# Two-axis CNC knurling machine for thermal-break aluminium profiles

**Who needs it and why**
- Window and façade workshops join aluminium half-profiles with plastic strips. The strip grooves need teeth on their lips first, or the joint slips.
- Profiles change many times a shift, and setting up by hand costs time and gives uneven teeth.
- We will build 60 machines a year. Strip insertion and rolling happen elsewhere.

**The work**
- Bars 20 to 200 mm wide, up to 220 mm high and up to 40 kg
- Two grooves knurled in one pass, 10 to 180 mm apart, at heights that differ by up to 25 mm
- Pressing force 2,000 N in each groove; the bar needs a pull of 400 N per groove
- Feed up to 80 m/min
- Under load, tooth depth in the two grooves within 0.1 mm of each other
- No marks on visible faces

**Setting up**
- The job is read from a bar-code label.
- Working height and groove spacing then set themselves, over their full range in 15 s or less. Other settings may be made by hand.
- Worn tools are changed without dismantling the machine.

**Fitting in**
- Customers' roller tables carry the long bars in and out at 850 mm above the floor.
- At most 1,200 mm deep and 2,000 mm high, with the operator's panel in its working position
- At most 950 kg
- 380 V three-phase, 50 Hz; installed power 3.2 kW

**Environment and safety**
- Indoor workshop with aluminium dust and chips
- An emergency stop ends all driven motion within 1 s, and raised parts must not sink afterwards.

# The design

## What the grooves ask of the machine

Two grooves at 2,000 N push up with 4,000 N, and something under the bar must take the same force. Teeth are only about 0.3 mm deep, so a few tenths of bending would spoil them. Stiffness between tool and support decides more than strength.

Toothed discs of 80 mm run in the grooves and pull the bar by their own rotation. Each needs 400 N × 0.04 m = 16 N m. They have 420 teeth, a pitch of 0.6 mm.

## Choices that shape the layout

| Question | Taken | Alternative | Why it loses |
|---|---|---|---|
| What carries the heads? | One column with an overhanging beam | Portal with two columns | Beyond the beam's right end the table has 90 mm left, and a column foot needs 292 mm. A second lift screw would have to keep in step. |
| What feeds the bar? | The discs | Separate driven rollers | They must match the discs' speed and grip visible faces. |
| How is a disc driven? | Worm gearbox above, chain down to the spindle | Disc on the gearbox output | The gearbox reaches 60 mm below its output and the disc only 40 mm, so the case would hit the bar. |
| Which heads move sideways? | Left one only | Both, on a left- and right-hand screw | The right disc would no longer be a fixed datum. |
| What backs the discs? | Nylon tyre on a steel core | Plain nylon roller | See below. |

## Keeping both discs at one depth

The beam is a 200 × 24 mm plate. The discs work about 0.2 m in front of it and twist it. The plate's torsion constant is 200 × 24³ / 3 = 0.9 × 10⁶ mm⁴. A closed 140 × 80 × 8 mm tube bolted behind the overhang adds about 7 × 10⁶ mm⁴. I estimate that the right disc then lifts 0.10 mm and the left 0.05 mm.

Under the discs lies a roller 218 mm long on bearings 197 mm apart. With 4,000 N at mid-span, a plain nylon roller of 70 mm with a 25 mm bore bends about 0.27 mm (E = 2 GPa), nearly a whole tooth. A 60/45 mm steel tube bends 0.007 mm. The nylon tyre around it protects the bar.

## Following a fixed right-hand disc

The discs' rims work 8 to 190 mm apart. As the right one stays put, wide bars lie further left. The support therefore slides 130 mm by hand, the end rollers shift along their shafts, and the left guide opens further than the right. Width travel is 280 mm; its last part opens the discs to 286 mm, so that a key reaches their four screws.

A bar pressed beside the roller can tip. With grooves up to 75 mm apart, the roller lies under both discs wherever the support stands. For wider ones the support must stand at its left end, and the PLC presses and feeds the bar only while an inductive switch in the table sees it there. A groove 7 mm deep under the support passes over the switch everywhere else, and the support keeps chips off it. Even if the switch answers 19 mm before the end, the roller reaches a left disc 190 mm from the right one, so the PLC takes no wider job.

Each head also slides ±15 mm on its carrier by a handwheel and an M12 screw, and is locked by three screws. This serves grooves at unequal heights.

## Force and torque, needed and given

| Axis | Needed | Given |
|---|---|---|
| Disc, each | 16 N m | 1.1 kW at 2,800 rpm: 3.75 × 7.5 × 0.85 = 23.9 N m |
| Lift | 4,000 N less about 1,700 N of moving weight = 2.3 kN down; 1.7 kN to raise | 11.7 N m on a 5 mm lead: 2π × 0.82 × 11.7 / 0.005 = 12 kN |
| Width | Rolling friction of one head and its carrier | 5.8 N m, about 6 kN |

The lift drive has far more force than it needs, so its torque limit holds the push on the bar to 5 kN. A ball screw runs back under load, so this motor has a brake.

The spindle's front bearing sits 60.5 mm behind the rim. Bending there is 2,040 N × 60.5 mm = 123 N m, or 80 MPa in the 25 mm shaft. With 36 mm between bearing middles, the disc loads the front bearing with about 5.5 kN. The duplex chain pulls 23.9 / 0.0244 = 980 N at full torque. At the needed 16 N m its pull eases the front bearing to about 4.3 kN. With a rating of about 15 kN, that bearing lasts (15 / 4.3)³ = 42 million turns, or 1,900 h at 373 rpm.

## Pieces for sixty machines a year

This volume doesn't carry moulds or dies, so pieces are cut from plate, bar, tube and sheet.

| Pieces | Material | Process and what it asks |
|---|---|---|
| Base frame | S235 tube 80 × 80 × 8 | Sawn, welded; vents in closed tubes |
| Skins, doors, electrical box, chain covers | DC01, 2 mm | Laser cut, folded where needed |
| Column | S235 plate and bar, 12 to 36 mm | Welded, then rail seats and top milled in one holding |
| Beam, carriers, head plates | S235, nickel plated | Milled; grooves locate rails and carriages |
| Spindles | 42CrMo4 | Turned |
| Discs | Tool steel O1 | Turned, knurled, hardened, ground |
| Rollers | PA6; middle one on an S235 core | Turned |
| Stub and trim shafts | C45 | Turned |
| Operator panel | Aluminium 6063 tube, 6061 corners, 5052 sheet | Sawn, milled, laser cut |

Rails, ball screws, their supports, gearmotors, worm gearboxes, chains, support-arm joints and switchgear are bought.

## Leads that follow two moving axes

One cable chain rises left of the column to the beam. Both spindle leads run unbroken to sockets behind the beam, where the heads' own leads plug in, so a head comes off without rewiring. The panel's harness runs inside the column and arm.

## Building and servicing

Frame and skins are welded and painted, and the table screwed on. Rollers, support and guide bar go on from above. The column follows, with rails, lift screw and cap. The cap is clocked true to the screw before it is doweled, because the coupling is rigid. Then come the beam, width axis, carriers and the heads, which are built on the bench. A jack screw tensions each chain over 5 mm, and oil goes in through a plug in the cover.

## Check against the brief

| Target | Verdict |
|---|---|
| Bar 20 to 200 mm wide | Met: guides close to 16 mm, and the left one opens to 215 mm from the right disc |
| 220 mm high | Met: discs rise 247 mm over the rollers, 232 mm with one trimmed fully down |
| 40 kg bar | Met: 400 N at mid-span puts 400 × 404 / 4 = 40 N m, or 51 MPa, on an end roller's 20 mm shaft, whose steel yields above 300 MPa |
| Grooves 10 to 180 mm apart | Met: 8 to 190 mm |
| Heights differ by 25 mm | Met: 30 mm |
| 2,000 N and 400 N per groove | Met for drive force and torque. The spindle bearings last only some 1,900 h at full force; larger ones or a wider spacing must be worked out before release |
| 80 m/min | Met: 373 rpm × π × 0.08 m = 94 m/min |
| Tooth depth within 0.1 mm | To be tested; estimate 0.05 mm for the beam alone. The give of the carriages and the mid roller's shaft has to be added, also with the discs 190 mm apart |
| No marks | To be tested; all rollers are nylon |
| Job from a label | Met: scanner on the panel |
| Setting in 15 s | Met: both axes can move at once, and the longer travel, 280 mm at 25 mm/s, takes 11 s |
| Tool change | Met: four screws, heads open |
| Line at 850 mm | Met: 852 mm as drawn, lowered 2 mm on the levelling feet |
| 1,200 × 2,000 mm | Height met: 1,894 mm. Depth met without the guard: the cable chain's loop reaches back to 1,185 mm as drawn, and about (π/4 − 1/2) × 22 = 6 mm further with the beam right down, 22 mm lower, which makes 1,191 mm. With both ends of the chain 10 mm further back, it would pass the limit by 1 mm |
| 950 kg | To be tested; estimate 906 kg without the guard and the covers of rails and screws |
| 380 V, 3.2 kW | Met with 380 V motors, on rated output: 2.8 kW of motors and a 0.12 kW control supply |
| Stop within 1 s | To be tested: drives brake at once; torque is cut and the lift brake set after 0.8 s. Against sinking, the brake must hold 1,700 N × 0.005 m / (2π × 4.5) = 0.3 N m and close before the torque is cut; neither its rating nor that order is in the model yet |
| 60 a year | Met by processes without dedicated tooling |

Trade-offs I accept, except where I ask for a change:
- The chain cover ends only 2 mm above the disc's lowest point, so a bar that reaches far outside its groove must stay low there. The spindle block, 44 mm outside the disc's rim, leaves 8 mm. This is open until the buyer's sections show whether any bar stands higher; if so, cover, sprocket and block must become smaller.
- The rail carriages have wipers, but neither rails nor ball screws are covered. Covers or bellows must be added to both, and their life among dust and chips is to be tested.
- The nip between disc and bar is open, so the operator's safety is missed. The machine must carry a guard round heads and lane that keeps hands from the discs, lets the drives run only while it is shut and stays locked until they all stand still. Its shape, its openings for the bars and its lock have to be worked out, within the 1,200 mm depth and, together with those covers, the 44 kg still free.
- Swung fully back, the operator's arm leaves the 1,200 mm depth.

I haven't yet drawn the guard or the other changes I ask for into the model that follows, and that holds up its release.

design.py (build123d, millimetres) builds the pieces and their assembly, and ends with product, the parts list, where each made piece names the folder of its shop programs. Its other words: bodies: what moves as one, the first standing still; joins: how the copies of a body hold; joints: a tree, each at 0 in the pose drawn; stops: copies that meet at the end of a range; loops: pins that close a linkage; couples: gears, screws, belts and cables; cables: drawn only; order: each copy with the way it comes from, and how far; show: about six seconds of the product at work; beside: lies by the product; slings: cloth or cord fast to two bodies; bends: pressed aside as the other moves; carries: the load of its use; yearly: how many are made in a year; spec: the ratings, loads, sizes and flows of such a product; drives: what moves each axis; tools: tool points with their payload. Part 1 of 6:

FILE: design.py
"""Two-axis CNC knurling machine for thermal-break aluminium profiles. x runs across the feed, y along it from the table's front edge."""

import math
from functools import cache

from build123d import *


UP, DOWN, LEFT, RIGHT, FRONT, BACK = (0, 0, 1), (0, 0, -1), (-1, 0, 0), (1, 0, 0), (0, -1, 0), (0, 1, 0)
SIDES = (-1, 1)

# Metric threads: ISO 261 pitches, ISO 273 clearance holes, counterbores for ISO 4762
PITCH = {4: 0.7, 5: 0.8, 6: 1.0, 8: 1.25, 10: 1.5, 12: 1.75, 16: 2.0}
CLEAR = {4: 4.5, 5: 5.5, 6: 6.6, 8: 9, 10: 11, 12: 13.5}
COUNTERBORE = {5: 9.5, 6: 11, 8: 15, 10: 18}
CLINCH_HOLE, CLINCH_BODY = {4: 5.4, 5: 6.4}, {4: 7.9, 5: 8.7}
STANDOFF_HOLE, STUD_HOLE, RIVET_NUT_HOLE, BUTTON_HOLE = 8.7, 4, 6, 22.5
SENSOR_THREAD, SENSOR_PITCH = 12, 1.0
GLAND_THREAD, GLAND_PITCH = 16, 1.5
CLAMP_SINK_D, CLAMP_SINK = 15, 10  # sinks the screws that hold a face while it is milled
SEAT_PLAY, FREE_PLAY = 0.04, 0.5  # in a groove that locates its part, and in one that lets it follow

# Table and cabinet
TABLE_W, TABLE_L, TABLE_T, TABLE_R, TABLE_Z = 980, 1150, 25, 40, 755
CABINET_W, CABINET_INSET, CABINET_R, CABINET_Z, SKIN = 950, 15, 25, 113, 2
CABINET_H = TABLE_Z - TABLE_T - CABINET_Z
TUBE, TUBE_WALL, TUBE_R, PAD_T, FLOOR_T = 80, 8, 16, 15, 5  # welded frame
LEG_X, LEG_Y = CABINET_W / 2 - SKIN - TUBE / 2, 68
LEG_L, SIDE_RAIL_L, CROSS_RAIL_L = CABINET_H - 2 * PAD_T, TABLE_L - 2 * LEG_Y - TUBE, 2 * LEG_X - TUBE
LOW_RAIL_Z, TOP_RAIL_Z = CABINET_Z + PAD_T + TUBE / 2, TABLE_Z - TABLE_T - TUBE / 2
BEARER_Y = (480, 865)  # cross rails under the table
FOOT_OFFSET, CAP_OFFSET, VENT_D = 20, 15, 7
SKIN_RETURN, SIDE_SKIN_L = LEG_Y - CABINET_INSET, TABLE_L - 2 * LEG_Y
END_SKIN_LINE = [(s * (CABINET_W - SKIN) / 2, y) for s, y in ((-1, SKIN_RETURN), (-1, SKIN / 2), (1, SKIN / 2), (1, SKIN_RETURN))]

# Doors
DOOR_W, DOOR_H, DOOR_Z, DOOR_GAP, DOOR_FOLD, BEND_R = 800, 432, 428, 3, 12, 2
BOX_DOOR_W, BOX_DOOR_H = 600, 456
HINGE, HINGE_T, HINGE_Z = 50, 6, 112
HINGE_HOLE_X, HINGE_HOLE_Z = 14, 15
LATCH_W, LATCH_H, LATCH_IN, LATCH_STUD_Z, LATCH_PIVOT_Z = 26, 83, 59, 50, -8
STOP_W, STOP_T, STOP_L, LATCH_GRIP = 25, 8, 200, 10.4
DOOR_SEAL_FOOT, DOOR_SEAL_T, DOOR_SEAL_LAP, DOOR_SEAL_SQUEEZE = 7, 6, 5, 0.8  # on the box

# Electrical box on the left
BOX_D, BOX_L, BOX_H, BOX_R, BOX_Z = 297, 770, 538, 50, 178
BOX_LINE = [(x, s * (BOX_L - SKIN) / 2) for x, s in ((0, -1), (SKIN / 2 - BOX_D, -1), (SKIN / 2 - BOX_D, 1), (0, 1))]
LOUVRE_L, LOUVRE_W, LOUVRE_H, LOUVRE_PITCH, LOUVRES, LOUVRE_X, LOUVRE_Z = 54, 14, 6, 22, 12, -147, 222
FAN_CUT, FAN_FACE, FAN_DEPTH, FAN_Z = 124, 148, 60, 120  # filter fan under the rear louvres
MAINS_HOLE, MAINS_Z, SPARE_HOLE, SPARE_Z = 32.5, 99, 22, 145
PANEL_W, PANEL_H, STANDOFF_L = 570, 436, 16  # mounting plate
PANEL_SCREWS = [(a * 270, b * 200) for a in SIDES for b in SIDES]
CABLE_SLOT_L, CABLE_SLOT_W, CABLE_SLOT_Z = 480, 30, -146
DIN_L, DIN_Z, DIN_SCREW_X = 520, (163, -190), (-245, 0, 245)
DRIVE_X, RESISTOR_X, DRIVE_Z, DRIVE_SCREW_Z = (-190, -105, -10, 85), (175, 230), -32, 83  # 67 or more stays free over each drive
ISOLATOR_X, SWITCH_SHAFT, SWITCH_SHAFT_GAP, SWITCH_PLATE, SWITCH_SCREW_Z = 215, 6, 8, 66, 24  # main switch, with its handle on the box door
EARTH_THREAD, LUG_T, LUG_L, PLATE_EARTH, FRAME_EARTH, DOOR_EARTH = 6, 0.8, 20, (266, -126), (250, 330), (70, -165)  # earth studs
HARNESS_HOLE, HARNESS_Y, HARNESS_Z = 25, 140, 236

# Button console on the right
CONSOLE_Y, CONSOLE_L, CONSOLE_TOP, CONSOLE_H, CONSOLE_W, CONSOLE_LEAN, CONSOLE_R = 345, 416, 721, 159, 116, 17, 25
CONSOLE_BUTTON_X, CONSOLE_PITCH, CONSOLE_BUTTONS = 53, 50, 8
STRAP_W, STRAP_T, STRAP_HOLE_Z = 30, 6, (-91, -136)
CONSOLE_CABLE_Y, CONSOLE_CABLE_Z, GROMMET_HOLE = 490, 620, 16
STRIP_L, STRIP_W, STRIP_H, STRIP_EAR_T, STRIP_POLES, STRIP_PITCH, STRIP_SCREW_X = 256, 22, 16, 4, 24, 9.5, (-122, 122)  # terminal strips

# Column; its own origin is the foot of its face
COLUMN_X, COLUMN_Y, COLUMN_W, COLUMN_D, COLUMN_H = -256, 965, 240, 130, 778
FACE_T, COLUMN_SIDE_T, COLUMN_BACK_T, COLUMN_BACK_Y, RIB_T, RIB_Z = 30, 20, 15, 105, 12, (250, 520)  # walls and ribs
RAIL_PAD_W, RAIL_PAD_H, RAIL_PAD_Z, LIFT_GROOVE = 45, 36, (81, 689), 3  # rails, carriages and nut housing lie in grooves
FACE_CLAMP_HOLES = [(s * 95, z) for s in SIDES for z in (145, 385, 625)]  # under the rails
FOOT_W, FOOT_Y, FOOT_T = 292, (-97, 165), 25
FOOT_BOLTS = [(x, y) for y in (-81, 147) for x in (-132, 0, 132)] + [(s * 132, 87) for s in SIDES]
FOOT_DOWELS = [(s * 66, 147) for s in SIDES]
COLUMN_WAY_L, COLUMN_WAY_W, COLUMN_WAY_Y = 120, 38, 54  # cable way
CAP_W, CAP_FRONT, CAP_T, CAP_GAP = 250, -117, 24, 1  # it bears on the milled top of the face alone
CAP_SCREWS, CAP_DOWELS = [(x, FACE_T / 2) for x in (-88, -30, 30, 88)], [(s * 110, FACE_T / 2) for s in SIDES]
MOTOR_LEAD_X, MOTOR_LEAD_Z, MOTOR_LEAD_HOLE, ACCESS_HOLE = 20, 715, 25, 40
ARM_MOUNT_Y, ARM_MOUNT_Z, ARM_MOUNT_SPAN, ARM_MOUNT_RISE, ARM_WAY_D = 65, 685, 100, 60, 25

# Profile rails (HGR25, HGR20) and their carriages: width, height, hole, counterbore and its depth; width, height, gap, length, block, pattern, thread and its depth
RAIL_PITCH = 60
RAIL_25, CARRIAGE_25 = (23, 22, 7, 11, 9), (48, 40, 5.5, 84, 58, 35, 35, 6, 8)
RAIL_20, CARRIAGE_20 = (20, 17.5, 6, 9.5, 8.5), (44, 30, 4.6, 77.5, 50.5, 32, 36, 5, 6)
# Screw supports (BK25 and BF25, BK20 and BF20): width, height, centre height, hole spacing, row spacing, screw, journal, fixed and floating length
SUPPORT_25, SUPPORT_20 = (106, 80, 48, 85, 22, 10, 25, 42, 30), (88, 60, 34, 70, 19, 8, 20, 35, 26)
# Ball nuts (DFU3205, SFU2505): screw, body, flange, its thickness, flats, bolt circle, screw size, length behind the flange
NUT_32, NUT_25 = (32, 50, 80, 12, 62, 65, 8, 86), (25, 40, 62, 10, 48, 51, 6, 41)
LEAD, NUT_NOSE, NUT_HOUSING_L, STUB_D = 5, 7, 50, 18
COUPLING_D, COUPLING_L, COUPLING_SCREW = 40, 60, 19
MOTOR_SPIGOT = 50

# Lift axis, in the column's coordinates
LIFT_RANGE = (-22, 208)  # the discs stand 17 to 247 over the lane, and 2 at the least with the trim down
LIFT_RAIL_X, LIFT_RAIL_Z, LIFT_RAIL_L, LIFT_RAIL_END, LIFT_RAIL_HOLES = 95, 85, 600, 30, 10
LIFT_SCREW_Y, LIFT_FIXED_Z, LIFT_FLOAT_Z, LIFT_COUPLING_Z = -35, 640, 62, 742
LIFT_CARRIAGE_Z, LIFT_HOUSING_W, LIFT_HOUSING_BACK = 64.5, 90, 33
LIFT_HOUSING_SCREWS = [(a * 34, b * 13.5) for a in SIDES for b in SIDES]
LIFT_MOTOR_BOLTS = [(a * 78, b * 67) for a in SIDES for b in SIDES]
LIFT_STOP_X, STOP_THREAD, STOP_HEAD = 42, 10, 16  # screw heads stop the nut housings
LIFT_SWITCH_X, LIFT_OVERTRAVEL, WIDTH_OVERTRAVEL = -37, 8, 6  # the switches see the nut housings and not the nuts' flanges
BUFFER_D, BUFFER_L = 60, 38  # round the lift nut, and 2 longer than it
POCKET_PLAY, POCKET_R = 6, 6.5

# Beam; its own origin is on its face, level with the width screw and in front of the lift screw
BEAM_Z, BEAM_H, BEAM_T, BEAM_X, BEAM_R = 1149, 200, 24, (-244, 656), 10
RAIL_SEAT = RAIL_PAD_H - LIFT_GROOVE
BEAM_Y = COLUMN_Y - RAIL_SEAT - CARRIAGE_25[1] + LIFT_GROOVE - BEAM_T
# The box behind the beam takes its twist: 2000 N and a pull of 400 N on each disc lift the right one 0.10 and the left 0.05
BEAM_BOX_X, BEAM_BOX_H, BEAM_BOX_D, BEAM_BOX_GAP, BEAM_BOX_END_T, BEAM_BOX_WAY = (136, 616), 140, 80, 2, 12, 32
BEAM_FLANGE_T, BEAM_BOLT_Z, BEAM_BOLT_PITCH, BEAM_BOLTS = 24, 87, 75, 7
WIDTH_RANGE = (-280, 0)  # the discs work 8 to 190 apart; the rest opens the heads to change them
WIDTH_RAIL_Z, WIDTH_RAIL_X, WIDTH_RAIL_L, WIDTH_RAIL_END, WIDTH_RAIL_HOLES, WIDTH_GROOVE = 75, -135, 490, 15, 8, 2
WIDTH_SCREW_Y, WIDTH_FIXED_X, WIDTH_FLOAT_X, WIDTH_COUPLING_X = -28, -125, 320, -217
WIDTH_CARRIAGE_X, WIDTH_HOUSING_X, WIDTH_HOUSING_W, WIDTH_HOUSING_D = 55, -61, 80, (27, 27)
WIDTH_HOUSING_SCREWS = [(a * 15, b * 33) for a in SIDES for b in SIDES]
WIDTH_HOUSING_DOWELS = [(0, s * 33) for s in SIDES]
WIDTH_MOTOR_BOLTS = [(a * 60, b * 60) for a in SIDES for b in SIDES]
MOTOR_PLATE_W, MOTOR_PLATE_H, MOTOR_PLATE_T, MOTOR_PLATE_SCREW_Z = 160, 166, 24, (-42, 0, 42)
MOTOR_PLATE_DOWEL_Z = (-72, 72)
NIPPLE_X = -185
WIDTH_STOP_Z, SWITCH_SEAT = 30, 26
BEAM_SCREW_SINK, CARRIER_SCREW_SINK = 12, 7  # the screws end 1 short of the carriages' threads
DATUM_W, DATUM_H, SPACER_SCREW_X, SPACER_DOWEL_X = CARRIAGE_20[0], CARRIAGE_20[1] - WIDTH_GROOVE, (-90, 0, 90), (-55, 55)

# Heads; u is measured outward from the plane midway between the discs
LANE_X, CARRIER_U, DISC_GAP = 148, 146, 6
CARRIER_W, CARRIER_T, CHANNEL_W, CHANNEL_D = 200, 44, 92, 29
TONGUE_W, TONGUE_H, TONGUE_TOP, SLIDE_PLAY = 40, 5, 68, 0.06
CARRIER_CLAMP_HOLES = [(0, z) for z in (-85, -58, 58)]
BRIDGE_H, BRIDGE_D, BRIDGE_Z, BRIDGE_SCREW_X = 24, 30, 79, (-90, -22, 22, 90)
PLATE_T, PLATE_H, PLATE_TOP, HEAD_SCREW_SINK = 24, 309, 59, 14
TRIM, TRIM_Y, TRIM_THREAD, TRIM_HOLE_L, TRIM_SHAFT = 15, -15, 12, 48, 16
LOCK_X, LOCK_Z = 85, (8, -71)
PLATE_CLAMP_HOLES = [(-40, -50), (36, -50), (36, -280)]
PLATE_BOLT = (89, -160)
WHEEL_D, WHEEL_Z, WHEEL_PIN_Z = 120, 126, 134
GEARBOX_U, GEARBOX_Z, GEARBOX_BACK, GEARBOX_FRONT, WORM_Y, GEARBOX_FLANGE = 117, 1024, 60, 84, -50, 80  # NMRV050
GEARBOX_FEET = [(a * 35, b * 40) for a in SIDES for b in SIDES]
GEARBOX_FOOT_T, GEARBOX_EAR_DEPTH = 9, 10
GEARBOX_BOSS, GEARBOX_HUB, GEARBOX_EARS = 43.5, 46, [(-30, 30), (30, -30)]
SPINDLE_DY, SPINDLE_DZ = -48, -93
BLOCK_U, BLOCK_L, BLOCK_H, BLOCK_COVER_T, BLOCK_LIP = 49, 62, 64, 8, 8
BLOCK_BACK = GEARBOX_BACK - SPINDLE_DY
BLOCK_SCREWS, BLOCK_DOWELS = [(s * 16, z) for s in SIDES for z in (14, 48)], [(a, BLOCK_L / 2) for a in (-16, 12)]
# The block slides on the plate's dowels to tension the chain, by 2% of its length; a jack screw draws it down and bears the knurling force
TAKE_UP, TAKE_UP_MIDDLE, BLOCK_DOWEL_D, BLOCK_SLOT_L, BLOCK_SLOT_DEPTH, JACK_L = 5, -1.5, 8, 42, 12, 12
BLOCK_COVER_SCREWS = [(a * 25, b * 25) for a in SIDES for b in SIDES]
SPINDLE_BEARING, BEARING_GAP, SEAL = (25, 52, 15), 21, (32, 45, 7)
COVER_NIP = 0.4  # the cover stands off its block, so that it always clamps the outer rings
DISC_D, DISC_T, DISC_RIM, DISC_BORE, DISC_CIRCLE = 80, 6, 2, 20, 40
DISC_TEETH, DISC_TOOTH_H = 420, 0.3  # straight knurl DIN 82 RAA 0.6, with flanks at 90 degrees
SPROCKET_U, SPROCKET_L, SPROCKET_BORE, SPROCKET_TEETH, CHAIN_PITCH = 172, 30, 20, 16, 9.525
LOCK_NUT_U, WASHER_D, WASHER_T, SAFETY_WASHER_T, END_THREAD_L = 146, 32, 4, 0.8, 16
COVER_U, COVER_W, COVER_R, COVER_POST_D = 170, 52, 33, 15
COVER_OUTLINE, OIL_HOLE = [(58, 70), (-46, 70), (-95, -131), (58, -131)], (-45, -34)  # the oil hole lies on the chain's front run
BRACKET_W, BRACKET_H, BRACKET_T, BRACKET_L, BRACKET_Y, BRACKET_TOP, BRACKET_SCREW_Y, PHOTOCELL_X = 40, 30, 4, 32, 80, 20, 9, 28

# Roller lane
LANE_Z, ROLLER_D, ROLLER_BORE, SHAFT_D, ROLLER_BEARING = 62, 70, 25, 20, (20, 42, 12)
ROLLER_SEAT = ROLLER_BEARING[1] - 0.1  # the nylon grips each outer ring, which is also shut in against a shoulder
END_ROLLER_Y, END_ROLLER_X, END_ROLLER_L, END_BLOCK_X = (40, 1085), 38, 250, (-70, 370)
STAND_W, STAND_D, STAND_H, STAND_CHAMFER, STAND_SCREW_Y, STAND_SCREW_SINK = 36, 58, 82, 18, 20, 26
COLLAR_D, COLLAR_L, COLLAR_SCREW_Z = 38, 25, 13
BAR_X, BAR_Y, BAR_L, BAR_W, BAR_H = 153, 343, 450, 70, 35
SLOT_NECK, SLOT_NECK_H, SLOT_W, SLOT_H = 14, 14, 24, 9  # T-slot DIN 650-14
SLOT_FLOOR = BAR_H - SLOT_NECK_H - SLOT_H
BAR_SCREWS, BAR_STOP_X = [(x, 0) for x in (-190, -90, 90, 190)], 220  # in the floor of the slot
STOP_PIN_D, T_NUT_L, T_NUT_H = 6, 22, 16
GUIDE_X, GUIDE_Y, GUIDE_D, GUIDE_H = (101, 233), 90, 80, 92
GUIDE_SLIDE_X, GUIDE_SLIDE_L, GUIDE_SLIDE_T, GUIDE_CORNER, GUIDE_CLAMP_X, GUIDE_TONGUE_H = (-68, 35), 244, 20, (25, 45), (50, 24), 3
GUIDE_EAR_X, GUIDE_EAR_W, GUIDE_EAR_R = 61, 30, 10  # the left slide is clamped by an ear, so that it opens the lane to 220
POST_D, POST_BASE, POST_SPIGOT, POST_SPIGOT_L, GUIDE_BEARING_Z, GUIDE_CAP_D, CAP_THREAD_L = 25, 20, 16, 8, 56, 58, 15

# The mid roller backs both discs from a slide, which is set by hand across the lane
SUPPORT_RANGE, SUPPORT_X, SUPPORT_Y, SUPPORT_T = (-130, 0), (-22, 325), (606, 740), 14
SUPPORT_CLAMPS = [(x, 722) for x in (5, 160)]
# A switch in the table sees the slide's steel only at the left end of its travel; elsewhere a groove under the slide lies over it: middle, length, width and depth
SUPPORT_SWITCH, SUPPORT_SWITCH_SINK, SUPPORT_GROOVE = (60, 680), 0.5, ((116, 680), 136, 24, 7)
WAY_Y, WAY_L, WAY_W, WAY_H, WAY_SCREW_PITCH, WAY_SCREWS = 630, 720, 16, 6, 112, 7  # under the bellows
MID_ROLLER_X, MID_ROLLER_L, MID_STAND_X, MID_STAND_W, MID_WALL = 70, 218, (14, 304), 28, 8
MID_BEARING, MID_SHOULDER, MID_WAIST, MID_WASHER_T, CORE_D, CORE_BORE = (25, 52, 20.6), 32, 40, 2, 60, 45  # 3205: 21000 h under 4000 N
BELLOWS_X, BELLOWS_W, BELLOWS_H, BELLOWS_FOLDS, BELLOWS_END, BELLOWS_TAB, BELLOWS_SCREWS = 405, 44, 16, 18, 20, 18, [(10, s * 32) for s in SIDES]

# Things on the table
LAMP_X, LAMP_Y, LAMP_SCREWS, LAMP_LEAD = -307, 383, [(a * 25, b * 28) for a in SIDES for b in SIDES], (-366, 400)
CHAIN_Y, CHAIN_W, CHAIN_H, CHAIN_WAY_D, CHAIN_SCREWS = 905, 58, 35, 40, [(s * 18, -40) for s in SIDES]
CHAIN_START, LINK_PITCH, LINK_BEND, LINK_WALL, LINK_WEB, LINK_PIN = (35, 18.5), 36, 38, 4, 12, 8
CHAIN_BENDS = (3, 2, 3, 6, 11, 16, 19, 19, 18, 16, 14, 13, 11, 9, 6, 4)  # 576 long; its ends are 500 apart at the top of the lift
CHAIN_LANES = ((-9.6, 5.5, 9), (0, 5.5, 9), (9.2, 5.5, 8), (-8, -5.5, 6), (0, -5.5, 6), (7, -5.5, 4))  # place across and up the chain and size of each cable
CHAIN_EAR_X, CHAIN_EAR_Z, CHAIN_EAR_T = 22, -50, 8  # behind the beam
# Behind the beam's box: place, depth, height and the sockets' places of the motors' socket box and of the sensors'
SOCKET_BOXES, SOCKET_BOX_W, SOCKET_EAR_T, SOCKET_SCREW_X = [((381, 20), 50, 56, (-20, 20)), ((281, -40), 22, 30, (-30, -10, 10, 30))], 90, 8, 37
MOTOR_PLUG, SENSOR_PLUG, BEAM_EARTH = (23, 27, 60), (SENSOR_THREAD, 15, 40), (-150, 62)  # thread, body and length

# Pendant arm and pendant
ARM_REACH, ARM_Z, ARM_ANGLE, ARM_L, ARM_RANGE, PENDANT_RANGE = 190, 736, -9, 850, (-10, 70), (-90, 90)
ARM_W, ARM_H, ARM_WALL, ARM_R, ARM_AXIS_Z, ARM_START, ARM_END = 45, 55, 3, 4, 51, 50, 796
ARM_SCREW_X, ARM_SCREW_Z, ARM_PIN_HOLE, ARM_LEAD_X, SCREEN_X = (76, 770), 13, 8.5, 440, 500
PENDANT_Z, PENDANT_W, PENDANT_H, PENDANT_D, FRAME, FRAME_WALL, FRAME_R, CORNER_R = 1462, 410, 380, 120, 50, 3, 5, 28
OPENING_W, OPENING_H = PENDANT_W - 2 * FRAME, PENDANT_H - 2 * FRAME
PLUG_L, PLUG_SCREW, PLUG_PLAY, PLUG_LEAD = 16, 8, 0.25, 1
CORNER_BEVEL = 4
COUPLING_SCREWS = [(a * 32, b * 32) for a in SIDES for b in SIDES]
FASCIA_Y, FASCIA_FOLD, FASCIA_SCREW_Y, FASCIA_SCREW_Z = -56, 26, -39, 100
REAR_LAP, REAR_SCREW_X, REAR_SCREW_Z = 17, 165, 90
HMI_Z, HMI_W, HMI_H, HMI_CUT, HMI_SCREWS = 32, 284, 208, (250, 176), [(a * 134, b * 96) for a in SIDES for b in SIDES]
BUTTON_Z, BUTTON_PITCH, BUTTONS, LEGEND_Z = -100, 42, 7, -125
HANDLE_W, HANDLE_D, HANDLE_AT, HANDLE_SCREW_Y, HANDLE_FOOT_T = 42, 20, (-98, -32), (-34, -16), 10
HOLDER_W, HOLDER_T, HOLDER_LINE, HOLDER_SCREW_Y, HOLDER_SCREW_Z, HOLDER_FORK = 60, 4, [(-2, 40), (-2, -56), (-46, 6), (-92, 6), (-104, 22)], 18, 30, (-60, 34)
HOLDER_SEAT = HOLDER_LINE[-2][1] + HOLDER_T / 2  # the fork's tips are turned up behind the scanner's head
CORD_X, PENDANT_STRIP_Y = -95, 34


def grid(across, along):
    return [(a * across / 2, b * along / 2) for a in SIDES for b in SIDES]


def circle_of(diameter, angles):
    return [(diameter / 2 * math.cos(math.radians(a)), diameter / 2 * math.sin(math.radians(a))) for a in angles]


def flat(spots, z=0):
    """Spots of a pattern on a level face."""
    return [(x, y, z) for x, y in spots]


def upright(spots, y=0):
    """Spots of a pattern on a face that looks along y."""
    return [(x, y, z) for x, z in spots]


def sideways(spots, x=0):
    """Spots of a pattern on a face that looks along x."""
    return [(x, y, z) for y, z in spots]


def moved(spots, a=0, b=0):
    return [(p + a, q + b) for p, q in spots]


def facing(way, spots, frame=Location()):
    """A place at each spot whose z points along way."""
    return [frame * Plane(origin=spot, z_dir=way).location for spot in spots]


def aimed(origin, x, z):
    return Plane(origin=origin, x_dir=x, z_dir=z).location


def nut_circle(nut):
    return circle_of(nut[5], (0, 45, 135, 180, 225, 315))


def support_holes(support, fixed):
    """Hole pattern of a screw support: across the screw, and along it from the face that looks at the nut."""
    _, _, _, spacing, rows, _, _, long, short = support
    return moved(grid(spacing, rows), 0, long / 2) if fixed else [(s * spacing / 2, -short / 2) for s in SIDES]


def hinge_holes(side):
    return [(side * HINGE_HOLE_X, a * HINGE_Z + b * HINGE_HOLE_Z) for a in SIDES for b in SIDES]


def door_line(height):
    return [(y, s * (height - SKIN) / 2) for y, s in ((DOOR_FOLD, -1), (SKIN / 2, -1), (SKIN / 2, 1), (DOOR_FOLD, 1))]


def inset(corners, by):
    """The open line that runs at a distance to the left of another."""
    ways = [(Vector(b) - Vector(a)).normalized() for a, b in zip(corners, corners[1:])]
    lefts = [Vector(-w.Y, w.X) for w in (ways[0], *ways, ways[-1])]
    return [tuple(Vector(p) + (a + b) * (by / (1 + a.dot(b))))[:2] for p, a, b in zip(corners, lefts, lefts[1:])]


# Patterns and lines that several pieces share
LEG_SPOTS = [(-LEG_X, LEG_Y), (LEG_X, LEG_Y), (LEG_X, TABLE_L - LEG_Y), (-LEG_X, TABLE_L - LEG_Y)]
TABLE_SCREWS = [(x + math.copysign(CAP_OFFSET, x), y + math.copysign(CAP_OFFSET, TABLE_L / 2 - y)) for x, y in LEG_SPOTS]
FEET = [(x + math.copysign(FOOT_OFFSET, x), y) for x, y in LEG_SPOTS]
CARRIER_Y = BEAM_Y - DATUM_H + WIDTH_GROOVE
PLATE_Y, PLATE_Z = CARRIER_Y - CARRIER_T, BEAM_Z + PLATE_TOP
GEARBOX_Y = PLATE_Y - PLATE_T - GEARBOX_BACK
SPINDLE_Y, SPINDLE_Z, CHAIN_CENTRES = GEARBOX_Y + SPINDLE_DY, GEARBOX_Z + SPINDLE_DZ, math.hypot(SPINDLE_DY, SPINDLE_DZ)
STANDS = [(x, y) for y in END_ROLLER_Y for x in END_BLOCK_X]
STAND_SCREWS, MID_STAND_SCREWS = ([(x, y + s * STAND_SCREW_Y) for x, y in row for s in SIDES] for row in (STANDS, [(x, SPINDLE_Y) for x in MID_STAND_X]))
WAY_HOLES = [((k - (WAY_SCREWS - 1) / 2) * WAY_SCREW_PITCH, 0) for k in range(WAY_SCREWS)]
BELLOWS_L = [BELLOWS_X - s * x for s, x in zip(SIDES, SUPPORT_X)]
BELLOWS_SPOTS = [(s * (BELLOWS_X - x), WAY_Y + y) for s in SIDES for x, y in BELLOWS_SCREWS]
BELLOWS_TABS = [(x - s * BELLOWS_TAB / 2, WAY_Y) for s, x in zip(SIDES, SUPPORT_X)]
CONSOLE_OUTLINE = [(0, -CONSOLE_H), (CONSOLE_W - CONSOLE_H * math.tan(math.radians(CONSOLE_LEAN)), -CONSOLE_H), (CONSOLE_W, 0), (0, 0)]
CONSOLE_LINE, COVER_LINE = inset(CONSOLE_OUTLINE, SKIN / 2), inset(COVER_OUTLINE, SKIN / 2)
CONSOLE_SPOTS = [(CONSOLE_BUTTON_X, (k - (CONSOLE_BUTTONS - 1) / 2) * CONSOLE_PITCH) for k in range(CONSOLE_BUTTONS)]
STRAP_Y = (CONSOLE_L - STRAP_W) / 2
CONSOLE_SCREWS = [(CONSOLE_Y + s * STRAP_Y, CONSOLE_TOP + z) for s in SIDES for z in STRAP_HOLE_Z]
PANEL_Z = BOX_Z + BOX_H / 2
DIN_SCREWS = [(x, z) for z in DIN_Z for x in DIN_SCREW_X]
DRIVE_SCREWS = [(x, DRIVE_Z + s * DRIVE_SCREW_Z) for x in DRIVE_X + RESISTOR_X for s in SIDES]
MAIN_SWITCH = (BOX_DOOR_W / 2 + ISOLATOR_X, DIN_Z[0])
MAIN_SWITCH_SCREWS = moved([(0, s * SWITCH_SCREW_Z) for s in SIDES], *MAIN_SWITCH)
COLUMN_Z = TABLE_Z + FOOT_T
NUT_Z = BEAM_Z - COLUMN_Z
RAIL_PAD_X = (COLUMN_W - RAIL_PAD_W) / 2
LIFT_RAIL_SCREWS = [(s * LIFT_RAIL_X, LIFT_RAIL_Z + LIFT_RAIL_END + k * RAIL_PITCH) for s in SIDES for k in range(LIFT_RAIL_HOLES)]
LIFT_SUPPORT_SCREWS = moved(support_holes(SUPPORT_25, True), 0, LIFT_FIXED_Z) + moved(support_holes(SUPPORT_25, False), 0, LIFT_FLOAT_Z)
LIFT_SENSORS = [(LIFT_SWITCH_X, NUT_Z + s * (NUT_HOUSING_L / 2 - LIFT_OVERTRAVEL) + end) for s, end in zip(SIDES, LIFT_RANGE)]
LIFT_STOPS = [(s * LIFT_STOP_X, NUT_Z - NUT_HOUSING_L / 2 + LIFT_RANGE[0] - STOP_HEAD / 2) for s in SIDES]
LIFT_CARRIAGES = grid(2 * LIFT_RAIL_X, 2 * LIFT_CARRIAGE_Z)
BEAM_SCREWS = [spot for x, z in LIFT_CARRIAGES for spot in moved(grid(*CARRIAGE_25[5:7]), x, z)]
ARM_MOUNT_SCREWS = moved(grid(ARM_MOUNT_SPAN, ARM_MOUNT_RISE), ARM_MOUNT_Y, ARM_MOUNT_Z)
CARRIER_X = [LANE_X + s * CARRIER_U - COLUMN_X for s in SIDES]
WIDTH_RAIL_SCREWS = [(WIDTH_RAIL_X + WIDTH_RAIL_END + k * RAIL_PITCH, s * WIDTH_RAIL_Z) for s in SIDES for k in range(WIDTH_RAIL_HOLES)]
WIDTH_SUPPORT_SCREWS = [(x - b, a) for fixed, x in ((True, WIDTH_FIXED_X), (False, WIDTH_FLOAT_X)) for a, b in support_holes(SUPPORT_20, fixed)]
WIDTH_NUT_X = CARRIER_X[0] + WIDTH_HOUSING_X
WIDTH_SENSORS = [(WIDTH_NUT_X + s * (NUT_HOUSING_L / 2 - WIDTH_OVERTRAVEL) + end, 0) for s, end in zip(SIDES, WIDTH_RANGE)]
WIDTH_STOPS = [(WIDTH_NUT_X + (NUT_HOUSING_L + STOP_HEAD) / 2, s * WIDTH_STOP_Z) for s in SIDES]
CHAIN_EAR_SCREWS = [(s * CHAIN_EAR_X - LEG_X - COLUMN_X, CHAIN_EAR_Z) for s in SIDES]
SOCKET_BOX_SCREWS = [(x + s * SOCKET_SCREW_X, z) for (x, z), *_ in SOCKET_BOXES for s in SIDES]
BEAM_BOX_MIDDLE, BEAM_BOX_L, BEAM_BOX_BACK = sum(BEAM_BOX_X) / 2, BEAM_BOX_X[1] - BEAM_BOX_X[0], BEAM_T + BEAM_BOX_GAP + BEAM_BOX_D
BEAM_BOLT_X = [(k - (BEAM_BOLTS - 1) / 2) * BEAM_BOLT_PITCH for k in range(BEAM_BOLTS)]
BEAM_BOX_SCREWS = [(BEAM_BOX_MIDDLE + x, s * BEAM_BOLT_Z) for s in SIDES for x in BEAM_BOLT_X]
# Grooves as middle, width and height. The right lift carriages and the top width rail are the masters
BEAM_BACK_GROOVES = [*(((s * LIFT_RAIL_X, 0), CARRIAGE_25[0] + play, 1.2 * BEAM_H) for s, play in zip(SIDES, (FREE_PLAY, SEAT_PLAY))), ((0, 0), 2 * LIFT_RAIL_X, NUT_HOUSING_L + SEAT_PLAY)]
BEAM_FACE_GROOVES = [((WIDTH_RAIL_X + WIDTH_RAIL_L / 2, s * WIDTH_RAIL_Z), WIDTH_RAIL_L + RAIL_20[0] + 2, RAIL_20[0] + play) for s, play in zip(SIDES, (FREE_PLAY, SEAT_PLAY))]
CARRIER_SHOULDERS = [s * (WIDTH_RAIL_Z - CARRIAGE_20[0] / 2 - play) for s, play in zip(SIDES, (FREE_PLAY, 0))]
WIDTH_CARRIAGES = grid(2 * WIDTH_CARRIAGE_X, 2 * WIDTH_RAIL_Z)
CARRIER_SCREWS = [spot for x, z in WIDTH_CARRIAGES for spot in moved(grid(CARRIAGE_20[6], CARRIAGE_20[5]), x, z)]
SPACER_SCREWS, SPACER_DOWELS = ([(CARRIER_X[1] + x, s * WIDTH_RAIL_Z) for s in SIDES for x in row] for row in (SPACER_SCREW_X, SPACER_DOWEL_X))
BRIDGE_SCREWS = [(x, BRIDGE_Z + BRIDGE_H / 2) for x in BRIDGE_SCREW_X]
LOCK_SPOTS = [(LOCK_X, LOCK_Z[0]), (LOCK_X, LOCK_Z[1]), (-LOCK_X, LOCK_Z[1])]
PLATE_GEARBOX_SCREWS = moved(GEARBOX_FEET, GEARBOX_U - CARRIER_U, GEARBOX_Z - PLATE_Z)
PLATE_BLOCK_SCREWS, PLATE_BLOCK_DOWELS = ([(BLOCK_U + b - CARRIER_U, SPINDLE_Z - PLATE_Z + a) for a, b in spots] for spots in (BLOCK_SCREWS, BLOCK_DOWELS))
JACK = (BLOCK_BACK - BLOCK_SLOT_DEPTH / 2, BLOCK_L / 2)
DISC_SCREWS, DISC_PIN = circle_of(DISC_CIRCLE, (45, 135, 225, 315)), (0, DISC_CIRCLE / 2)
BUTTON_X = [(k - (BUTTONS - 1) / 2) * BUTTON_PITCH for k in range(BUTTONS)]
FASCIA_LINE = [(s * (OPENING_W - SKIN) / 2, y) for s, y in ((-1, FASCIA_FOLD), (-1, SKIN / 2), (1, SKIN / 2), (1, FASCIA_FOLD))]
HANDLE_X = (OPENING_W - HANDLE_W) / 2
HANDLE_SCREWS = [(s * HANDLE_X, y) for s in SIDES for y in HANDLE_SCREW_Y]
REAR_SCREWS = grid(2 * REAR_SCREW_X, 2 * REAR_SCREW_Z)

# Turned pieces: steps as (diameter, from, to), and the disc's back as (radius, z), outside first
BEARING_U = BLOCK_U + BLOCK_LIP
NOSE_U, SHAFT_END_U = DISC_GAP / 2 + DISC_T, SPROCKET_U + SPROCKET_L - 0.5
SLEEVE_U = BEARING_U + 2 * SPINDLE_BEARING[2] + BEARING_GAP
SPINDLE_RELIEF, SPINDLE_THREAD = (LOCK_NUT_U - 6, LOCK_NUT_U - 2, 22.6), (25, 1.5)
SPINDLE_STEPS = [(DISC_BORE - 0.02, NOSE_U - 5, NOSE_U), (60, NOSE_U, 27), (56, 27, BLOCK_U - 1), (SEAL[0], BLOCK_U - 1, BEARING_U),
                 (SPINDLE_BEARING[0], BEARING_U, SPROCKET_U), (SPROCKET_BORE, SPROCKET_U, SHAFT_END_U)]
STUB_STEPS = [(25, GEARBOX_U - GEARBOX_HUB + 0.5, GEARBOX_U + GEARBOX_HUB), (32, GEARBOX_U + GEARBOX_HUB, SPROCKET_U), (SPROCKET_BORE, SPROCKET_U, SHAFT_END_U)]
SPROCKET_KEY, GEARBOX_KEY, STUB_KEY = (6, 6, 25, 3.5), (8, 7, 50, 4), (6, 6, 22, 3.5)  # DIN 6885 A: width, height, length, depth in the shaft
SPROCKET_KEY_U = SPROCKET_U + SPROCKET_L / 2
DISC_BACK = [(DISC_D / 2, DISC_RIM), (DISC_D / 2 - 2, DISC_RIM), (DISC_D / 2 - 2 - DISC_T + DISC_RIM, DISC_T)]
TRIM_STEPS, TRIM_RELIEF = [(TRIM_THREAD, -50, -4), (24, -4, 0), (TRIM_SHAFT - 0.04, 0, 152)], (-8, -4, 9.4)
POST_TOP = POST_BASE + GUIDE_BEARING_Z + ROLLER_BEARING[2]
POST_STEPS = [(POST_SPIGOT - 0.02, -POST_SPIGOT_L, 0), (POST_D, 0, POST_BASE), (SHAFT_D, POST_BASE, POST_TOP - 0.5)]
END_SHAFT_L = END_BLOCK_X[1] - END_BLOCK_X[0] + STAND_W
MID_SPAN = [x - s * MID_STAND_W / 2 - MID_ROLLER_X for s, x in zip(SIDES, MID_STAND_X)]
MID_INSIDE = (MID_BEARING[2], MID_ROLLER_L - MID_BEARING[2])
MID_ENDS = [z + s * (MID_STAND_W - MID_WALL - FREE_PLAY) for s, z in zip(SIDES, MID_SPAN)]
MID_SHAFT_Z = [MID_ENDS[0], MID_SPAN[0], MID_INSIDE[0], MID_INSIDE[0] + 4, MID_INSIDE[1] - 4, MID_INSIDE[1], MID_SPAN[1], MID_ENDS[1]]
MID_SHAFT_STEPS = list(zip((SHAFT_D, MID_BEARING[0], MID_SHOULDER, MID_WAIST, MID_SHOULDER, MID_BEARING[0], SHAFT_D), MID_SHAFT_Z, MID_SHAFT_Z[1:]))
COVER_POST_L, COVER_SPACER_L = COVER_W - SKIN, COVER_U - SKIN - GEARBOX_U - GEARBOX_BOSS
CUT, HANGING = Mode.SUBTRACT, (Align.CENTER, Align.CENTER, Align.MAX)
STANDING = (Align.CENTER, Align.CENTER, Align.MIN)


# Features


def block(x, y, z, mode=Mode.ADD):
    """A box between two values on each axis; one value stands for a size about zero."""
    spans = [sorted(v) if isinstance(v, (tuple, list)) else (-v / 2, v / 2) for v in (x, y, z)]
    with Locations(tuple(low for low, _ in spans)):
        Box(*(high - low for low, high in spans), align=Align.MIN, mode=mode)


def boss(way, spots, d, length):
    with Locations(*facing(way, spots)):
        Cylinder(d / 2, length, align=STANDING)


def drilled(way, spots, d, depth):
    """Holes into a face that looks along way."""
    with Locations(*facing(way, spots)):
        Cylinder(d / 2, depth, align=HANGING, mode=CUT)


def tapped(way, spots, m, depth):
    """Blind threads, with the core hole three pitches deeper."""
    drilled(way, spots, m, depth)
    drilled(way, spots, m - PITCH[m], depth + 3 * PITCH[m])


def counterbored(way, spots, m, depth, sunk=None):
    drilled(way, spots, CLEAR[m], depth)
    drilled(way, spots, COUNTERBORE[m], sunk or m + 1)


def lead_in(way, spots, d, size=0.5):
    with Locations(*facing(way, spots)):
        Cone(d / 2 - size, d / 2 + size, 2 * size, align=HANGING, mode=CUT)


def countersunk(way, spots, m, depth):
    """For ISO 10642."""
    drilled(way, spots, CLEAR[m], depth)
    with Locations(*facing(way, spots)):
        Cone(m / 2, 1.12 * m, 0.62 * m, align=HANGING, mode=CUT)


def pocket(plane, centre, width, height, radius, depth):
    with BuildSketch(plane) as outline:
        with Locations(centre):
            RectangleRounded(width, height, radius)
    extrude(outline.sketch, -depth, mode=CUT)


def oblong(plane, centres, length, width, depth, angle=0, mode=CUT):
    with BuildSketch(plane) as outline:
        with Locations(*centres):
            SlotOverall(length, width, rotation=angle)
    extrude(outline.sketch, -depth, mode=mode)


def prism(plane, corners, length, mode=Mode.ADD, both=False):
    with BuildSketch(plane) as outline:
        Polygon(*corners, align=None)
    extrude(outline.sketch, length, dir=plane.z_dir, both=both, mode=mode)


def revolved(profile, plane=Plane.XZ, mode=Mode.ADD):
    """A half section of (radius, height) turned about the plane's upright axis."""
    with BuildSketch(plane) as section:
        Polygon(*profile, align=None)
    revolve(section.sketch, Axis(plane.origin, plane.y_dir), mode=mode)


def stepped(steps, bore=0, edge=0.5):
    """The half section of a shaft of (diameter, from, to), with a chamfer on every outside corner."""
    profile = []
    for k, (d, start, end) in enumerate(steps):
        before, after = (steps[i][0] if 0 <= i < len(steps) else 0 for i in (k - 1, k + 1))
        profile += [(d / 2 - edge, start), (d / 2, start + edge)] if d > before else [(d / 2, start)]
        profile += [(d / 2, end - edge), (d / 2 - edge, end)] if d > after else [(d / 2, end)]
    return [(bore / 2, steps[0][1]), *profile, (bore / 2, steps[-1][2])]


def ring(outer, inner, start, end, mode=Mode.ADD):
    revolved([(inner / 2, start), (outer / 2, start), (outer / 2, end), (inner / 2, end)], mode=mode)


def strip(plane, line, radius, thickness=SKIN):
    """The section of a bent sheet about its middle line; radius is the inside one."""
    with BuildSketch(plane) as section:
        with BuildLine():
            FilletPolyline(*line, radius=radius + thickness / 2)
        trace(line_width=thickness)
    return section.sketch


def rounded_outline(plane, corners, radius):
    """The face inside an open line with rounded corners."""
    with BuildSketch(plane) as outline:
        with BuildLine():
            FilletPolyline(*corners, radius=radius)
            Line(corners[-1], corners[0])
        make_face()
    return outline.sketch


def box_section(plane, width, height, wall, radius):
    with BuildSketch(plane) as section:
        RectangleRounded(width, height, radius)
        RectangleRounded(width - 2 * wall, height - 2 * wall, radius - wall, mode=CUT)
    return section.sketch


def keyseat(key, shaft, middle):
    """A seat for a parallel key on the +y side of a shaft along z."""
    width, _, length, depth = key
    oblong(Plane((0, shaft / 2, middle), UP, BACK), [(0, 0)], length, width, depth)


def keyway_top(key, bore):
    return bore / 2 + key[1] - key[3] + 0.3


def keyway(key, bore, z):
    block(key[0], (0, keyway_top(key, bore)), z, CUT)


def sector(plane, radii, angles, height, mode):
    """Part of a ring about the plane's normal."""
    side = Plane(plane.origin, plane.x_dir.rotate(Axis((0, 0, 0), plane.z_dir), angles[0]), -plane.y_dir.rotate(Axis((0, 0, 0), plane.z_dir), angles[0]))
    with BuildSketch(side) as section:
        with Locations((radii[0], 0)):
            Rectangle(radii[1] - radii[0], height, align=Align.MIN)
    revolve(section.sketch, Axis(plane.origin, plane.z_dir), angles[1] - angles[0], mode=mode)


# Base frame and cabinet


def make_leg():
    with BuildPart() as leg:
        extrude(box_section(Plane.XY, TUBE, TUBE, TUBE_WALL, TUBE_R), LEG_L)
    return leg.part


def make_side_rail():
    with BuildPart() as rail:
        extrude(box_section(Plane.XZ, TUBE, TUBE, TUBE_WALL, TUBE_R), SIDE_RAIL_L / 2, both=True)
        drilled(UP, [(0, CHAIN_Y - TABLE_L / 2, TUBE / 2)], CHAIN_WAY_D, TUBE)  # cable way and weld vent
    return rail.part


def make_cross_rail():
    with BuildPart() as rail:
        extrude(box_section(Plane.YZ, TUBE, TUBE, TUBE_WALL, TUBE_R), CROSS_RAIL_L / 2, both=True)
        drilled(DOWN, [(0, 0, -TUBE / 2)], VENT_D, TUBE_WALL)
    return rail.part


def make_foot_pad():
    with BuildPart() as pad:
        with BuildSketch():
            RectangleRounded(TUBE, TUBE, TUBE_R)
        extrude(amount=PAD_T)
        drilled(UP, [(FOOT_OFFSET, 0, PAD_T)], 16, PAD_T)
    return pad.part


def make_leg_cap():
    with BuildPart() as cap:
        with BuildSketch():
            RectangleRounded(TUBE, TUBE, TUBE_R)
        extrude(amount=PAD_T)
        drilled(UP, [(-CAP_OFFSET, CAP_OFFSET, PAD_T)], 10, PAD_T)
    return cap.part


def make_floor_pan():
    with BuildPart() as pan:
        with BuildSketch():
            Rectangle(CROSS_RAIL_L + TUBE, SIDE_RAIL_L + TUBE)
            with GridLocations(2 * LEG_X, SIDE_RAIL_L + TUBE, 2, 2):
                RectangleRounded(TUBE + 20, TUBE + 20, 6, mode=CUT)
        extrude(amount=FLOOR_T)
    return pan.part


def make_rear_skin():
    with BuildPart() as skin:
        extrude(strip(Plane.XY, END_SKIN_LINE, CABINET_R - SKIN), CABINET_H, dir=UP)
    return skin.part


def make_front_skin():
    with BuildPart() as skin:
        add(make_rear_skin())
        pocket(Plane.XZ, (0, DOOR_Z - CABINET_Z), DOOR_W + DOOR_GAP, DOOR_H + 2 * DOOR_GAP, 2, SKIN)
        drilled(FRONT, upright(moved(hinge_holes(-1), -DOOR_W / 2, DOOR_Z - CABINET_Z)), CLINCH_HOLE[5], SKIN)
    return skin.part


def make_left_skin():
    with BuildPart() as skin:
        block((0, SKIN), SIDE_SKIN_L, (0, CABINET_H))
        drilled(LEFT, sideways(moved(PANEL_SCREWS, 0, PANEL_Z - CABINET_Z)), STANDOFF_HOLE, SKIN)
        drilled(LEFT, [(0, HARNESS_Y - TABLE_L / 2, HARNESS_Z - CABINET_Z)], HARNESS_HOLE, SKIN)
        drilled(LEFT, sideways(moved([FRAME_EARTH], -TABLE_L / 2, -CABINET_Z)), EARTH_THREAD, SKIN)
        oblong(Plane.YZ.offset(SKIN), [(0, PANEL_Z + CABLE_SLOT_Z - CABINET_Z)], CABLE_SLOT_L, CABLE_SLOT_W, SKIN)
    return skin.part


def make_right_skin():
    with BuildPart() as skin:
        block((-SKIN, 0), SIDE_SKIN_L, (0, CABINET_H))
        drilled(RIGHT, sideways(moved(CONSOLE_SCREWS, -TABLE_L / 2, -CABINET_Z)), CLEAR[6], SKIN)
        drilled(RIGHT, [(0, CONSOLE_CABLE_Y - TABLE_L / 2, CONSOLE_CABLE_Z - CABINET_Z)], GROMMET_HOLE, SKIN)
        drilled(RIGHT, [(0, CONSOLE_Y + y - TABLE_L / 2, CONSOLE_CABLE_Z - CABINET_Z) for y in STRIP_SCREW_X], CLINCH_HOLE[4], SKIN)
    return skin.part


def door(width, height):
    """A door with folded top and bottom edges, about its hinge line."""
    with BuildPart() as leaf:
        extrude(strip(Plane.YZ.offset(DOOR_GAP / 2), door_line(height), BEND_R), width - DOOR_GAP, dir=RIGHT)
        drilled(FRONT, upright(hinge_holes(1)), CLINCH_HOLE[5], SKIN)
        pocket(Plane.XZ, (width - LATCH_IN, 0), LATCH_W + 0.6, LATCH_H + 0.6, 2, SKIN)
        drilled(FRONT, [(width - LATCH_IN, 0, s * LATCH_STUD_Z) for s in SIDES], STUD_HOLE, SKIN)
    return leaf.part


def make_front_door():
    return door(DOOR_W, DOOR_H)


def make_box_door():
    with BuildPart() as leaf:
        add(door(BOX_DOOR_W, BOX_DOOR_H))
        drilled(FRONT, upright([DOOR_EARTH]), EARTH_THREAD, SKIN)
        drilled(FRONT, upright([MAIN_SWITCH]), BUTTON_HOLE, SKIN)
        drilled(FRONT, upright(MAIN_SWITCH_SCREWS), CLINCH_HOLE[4], SKIN)
    return leaf.part


def make_door_stop():
    with BuildPart() as stop:
        block(STOP_W, (0, STOP_T), STOP_L)
    return stop.part

def make_table():
    with BuildPart() as table:
        with BuildSketch():
            RectangleRounded(TABLE_W, TABLE_L, TABLE_R, align=(Align.CENTER, Align.MIN))
        extrude(amount=-TABLE_T)
        oblong(Plane.XY, [(COLUMN_X, COLUMN_Y + COLUMN_WAY_Y)], COLUMN_WAY_L, COLUMN_WAY_W, TABLE_T)
        pocket(Plane.XY, (-LEG_X, CHAIN_Y + 5), CHAIN_WAY_D + 8, CHAIN_WAY_D + 10, 8, TABLE_T)
        countersunk(UP, flat(TABLE_SCREWS), 10, TABLE_T)
        drilled(UP, flat(moved(FOOT_BOLTS, COLUMN_X, COLUMN_Y)), 12, TABLE_T)
        drilled(UP, flat(moved(FOOT_DOWELS, COLUMN_X, COLUMN_Y)), 10, TABLE_T)
        tapped(UP, flat(STAND_SCREWS), 8, 16)
        tapped(UP, flat(SUPPORT_CLAMPS), 10, 17)
        tapped(UP, flat(moved(LAMP_SCREWS, LAMP_X, LAMP_Y) + moved(CHAIN_SCREWS, -LEG_X, CHAIN_Y) + moved(BAR_SCREWS, BAR_X, BAR_Y) + BELLOWS_SPOTS), 6, 14)
        tapped(UP, flat(moved(WAY_HOLES, 0, WAY_Y)), 5, 12)
        drilled(UP, flat([LAMP_LEAD]), GLAND_THREAD, TABLE_T)
        drilled(UP, flat([SUPPORT_SWITCH]), SENSOR_THREAD, TABLE_T)
    return table.part


# Electrical box and console


def louvre(drop):
    """The hood of one louvre on a face that looks to -y; it opens downward."""
    base = [Vector(a * LOUVRE_L / 2, drop, b * LOUVRE_W / 2) for a, b in ((-1, -1), (1, -1), (1, 1), (-1, 1))]
    lip = [Vector(a * (LOUVRE_L / 2 - LOUVRE_H), drop - LOUVRE_H, -LOUVRE_W / 2) for a in SIDES]
    sides = [base, [base[0], base[1], lip[1], lip[0]], [base[3], base[2], lip[1], lip[0]], [base[0], base[3], lip[0]], [base[1], base[2], lip[1]]]
    return Solid(Shell([Face(Wire.make_polygon(corners)) for corners in sides]))


def box_wall():
    with BuildPart() as shell:
        extrude(strip(Plane.XY, BOX_LINE, BOX_R - SKIN), BOX_H, dir=UP)
        wall = Plane((-BOX_D, BOX_DOOR_W / 2, BOX_H / 2), FRONT, LEFT)
        pocket(wall, (BOX_DOOR_W / 2, 0), BOX_DOOR_W + DOOR_GAP, BOX_DOOR_H + 2 * DOOR_GAP, 0.1, SKIN)
        drilled(LEFT, [wall.from_local_coords(spot) for spot in hinge_holes(-1)], CLINCH_HOLE[5], SKIN)
        drilled(FRONT, [(LOUVRE_X, -BOX_L / 2, MAINS_Z)], MAINS_HOLE, SKIN)
        drilled(FRONT, [(LOUVRE_X, -BOX_L / 2, SPARE_Z)], SPARE_HOLE, SKIN)
        pocket(Plane((LOUVRE_X, BOX_L / 2, FAN_Z), LEFT, BACK), (0, 0), FAN_CUT, FAN_CUT, 0.1, SKIN)
    return shell.part


def make_box_shell():
    with BuildPart() as shell:
        add(box_wall())
        rows = [Pos(LOUVRE_X, s * BOX_L / 2, LOUVRE_Z + k * LOUVRE_PITCH) * Rot(0, 0, 90 + 90 * s) for s in SIDES for k in range(LOUVRES)]
        with Locations(*rows):
            add(louvre(0))
            add(louvre(SKIN), mode=CUT)
    return shell.part


def make_box_lid():
    with BuildPart() as lid:
        extrude(rounded_outline(Plane.XY, inset(BOX_LINE, SKIN / 2), BOX_R), SKIN, dir=UP)
    return lid.part


def make_mounting_plate():
    with BuildPart() as plate:
        with BuildSketch(Plane.XZ):
            RectangleRounded(PANEL_W, PANEL_H, 5)
        extrude(amount=-SKIN)
        oblong(Plane.XZ, [(0, CABLE_SLOT_Z)], CABLE_SLOT_L + 10, CABLE_SLOT_W + 6, SKIN)
        drilled(FRONT, upright(PANEL_SCREWS), CLEAR[6], SKIN)
        drilled(FRONT, upright(DIN_SCREWS + DRIVE_SCREWS), CLINCH_HOLE[4], SKIN)
        drilled(FRONT, upright([PLATE_EARTH]), EARTH_THREAD, SKIN)
    return plate.part


def make_console_shell():
    with BuildPart() as shell:
        extrude(strip(Plane.XZ, CONSOLE_LINE, CONSOLE_R - SKIN), CONSOLE_L / 2, both=True)
        drilled(UP, flat(CONSOLE_SPOTS), BUTTON_HOLE, SKIN)
    return shell.part


def make_console_end():
    with BuildPart() as end:
        extrude(rounded_outline(Plane.XZ, CONSOLE_OUTLINE, CONSOLE_R), SKIN / 2, both=True)
    return end.part


def make_console_strap():
    with BuildPart() as strap:
        block((0, STRAP_T), STRAP_W, (SKIN - CONSOLE_H, -SKIN))
        drilled(LEFT, [(0, 0, z) for z in STRAP_HOLE_Z], 6, STRAP_T)
    return strap.part


# Column


def make_column_face():
    width, _, centre, _, _, m, _, long, short = SUPPORT_25
    with BuildPart() as face:
        block(COLUMN_W, (0, FACE_T), (0, COLUMN_H))
        for middle, length in ((LIFT_FIXED_Z + long / 2, long), (LIFT_FLOAT_Z - short / 2, short)):
            pocket(Plane.XZ, (0, middle), width + 2 * POCKET_PLAY, length + 2 * POCKET_PLAY, POCKET_R, centre + LIFT_SCREW_Y)
        drilled(FRONT, upright(FACE_CLAMP_HOLES), CLEAR[6], FACE_T)
        drilled(FRONT, upright(LIFT_SUPPORT_SCREWS), m, FACE_T)
        drilled(FRONT, upright(LIFT_SENSORS), SENSOR_THREAD, FACE_T)
        drilled(FRONT, upright(LIFT_STOPS), STOP_THREAD, FACE_T)
        tapped(UP, flat(CAP_SCREWS, COLUMN_H), 10, 20)
        drilled(UP, flat(CAP_DOWELS, COLUMN_H), 8, 14)
        tapped(RIGHT, sideways([spot for spot in ARM_MOUNT_SCREWS if spot[0] < FACE_T], COLUMN_W / 2), 8, 16)
    return face.part


def make_rail_pad():
    """About its middle, so that one pad serves both sides."""
    middle = sum(RAIL_PAD_Z) / 2
    with BuildPart() as pad:
        block(RAIL_PAD_W, (-RAIL_PAD_H, 0), RAIL_PAD_Z[1] - RAIL_PAD_Z[0])
        with Locations((LIFT_RAIL_X - RAIL_PAD_X, -RAIL_PAD_H)):
            Box(RAIL_25[0] + SEAT_PLAY, 2 * LIFT_GROOVE, COLUMN_H, mode=CUT)
        rail_holes, clamp_holes = ([(x - RAIL_PAD_X, -RAIL_SEAT, z - middle) for x, z in spots if x > 0] for spots in (LIFT_RAIL_SCREWS, FACE_CLAMP_HOLES))
        tapped(FRONT, rail_holes, 6, 15)
        drilled(FRONT, clamp_holes, CLEAR[6], RAIL_SEAT)
        drilled(FRONT, clamp_holes, CLAMP_SINK_D, CLAMP_SINK)
    return pad.part


def make_column_side():
    with BuildPart() as side:
        block(COLUMN_SIDE_T, (FACE_T, COLUMN_D), (0, COLUMN_H - CAP_GAP))
    return side.part


def make_column_arm_side():
    with BuildPart() as side:
        add(make_column_side())
        tapped(RIGHT, sideways([spot for spot in ARM_MOUNT_SCREWS if spot[0] > FACE_T], COLUMN_SIDE_T / 2), 8, 12)
        drilled(RIGHT, [(COLUMN_SIDE_T / 2, ARM_MOUNT_Y, ARM_MOUNT_Z)], ARM_WAY_D, COLUMN_SIDE_T)
    return side.part


def make_column_back():
    with BuildPart() as back:
        block(COLUMN_W - 2 * COLUMN_SIDE_T, (0, COLUMN_BACK_T), (0, COLUMN_H - CAP_GAP))
        drilled(FRONT, [(MOTOR_LEAD_X, 0, MOTOR_LEAD_Z)], MOTOR_LEAD_HOLE, COLUMN_BACK_T)
        drilled(FRONT, upright(LIFT_SENSORS), ACCESS_HOLE, COLUMN_BACK_T)  # a socket reaches the limit switches
    return back.part


def make_column_rib():
    with BuildPart() as rib:
        with BuildSketch():
            with Locations((0, FACE_T)):
                Rectangle(COLUMN_W - 2 * COLUMN_SIDE_T, COLUMN_BACK_Y - FACE_T, align=(Align.CENTER, Align.MIN))
            chamfer(vertices(), 10)  # clears the corner welds
        extrude(amount=RIB_T)
        oblong(Plane.XY.offset(RIB_T), [(0, COLUMN_WAY_Y + 8)], COLUMN_WAY_L, COLUMN_WAY_W, RIB_T)
    return rib.part


def make_column_foot():
    with BuildPart() as foot:
        block(FOOT_W, FOOT_Y, (-FOOT_T, 0))
        oblong(Plane.XY, [(0, COLUMN_WAY_Y)], COLUMN_WAY_L, COLUMN_WAY_W, FOOT_T)
        drilled(UP, flat(FOOT_BOLTS), CLEAR[12], FOOT_T)
        drilled(UP, flat(FOOT_DOWELS), 10, FOOT_T)
    return foot.part


def make_column_cap():
    with BuildPart() as cap:
        block(CAP_W, (CAP_FRONT, COLUMN_D), (0, CAP_T))
        drilled(UP, [(0, LIFT_SCREW_Y, CAP_T)], MOTOR_SPIGOT, CAP_T)
        lead_in(UP, [(0, LIFT_SCREW_Y, CAP_T)], MOTOR_SPIGOT)
        counterbored(UP, flat(CAP_SCREWS, CAP_T), 10, CAP_T)
        drilled(UP, flat(CAP_DOWELS, CAP_T), 8, CAP_T)
        drilled(UP, flat(moved(LIFT_MOTOR_BOLTS, 0, LIFT_SCREW_Y), CAP_T), 8, CAP_T)
    return cap.part


def nut_housing(nut, width, front, back):
    """A block round a ball nut along z, with the nut's flange under it."""
    with BuildPart() as housing:
        block(width, (-front, back), NUT_HOUSING_L)
        drilled(DOWN, [(0, 0, -NUT_HOUSING_L / 2)], nut[1], NUT_HOUSING_L)
        lead_in(DOWN, [(0, 0, -NUT_HOUSING_L / 2)], nut[1])
        tapped(DOWN, flat(nut_circle(nut), -NUT_HOUSING_L / 2), nut[6], 2 * nut[6])
    return housing.part


def make_lift_nut_housing():
    front = COLUMN_Y + LIFT_SCREW_Y - BEAM_Y - BEAM_T + LIFT_GROOVE
    with BuildPart() as housing:
        add(nut_housing(NUT_32, LIFT_HOUSING_W, front, LIFT_HOUSING_BACK))
        tapped(FRONT, upright(LIFT_HOUSING_SCREWS, -front), 8, 18)
    return housing.part
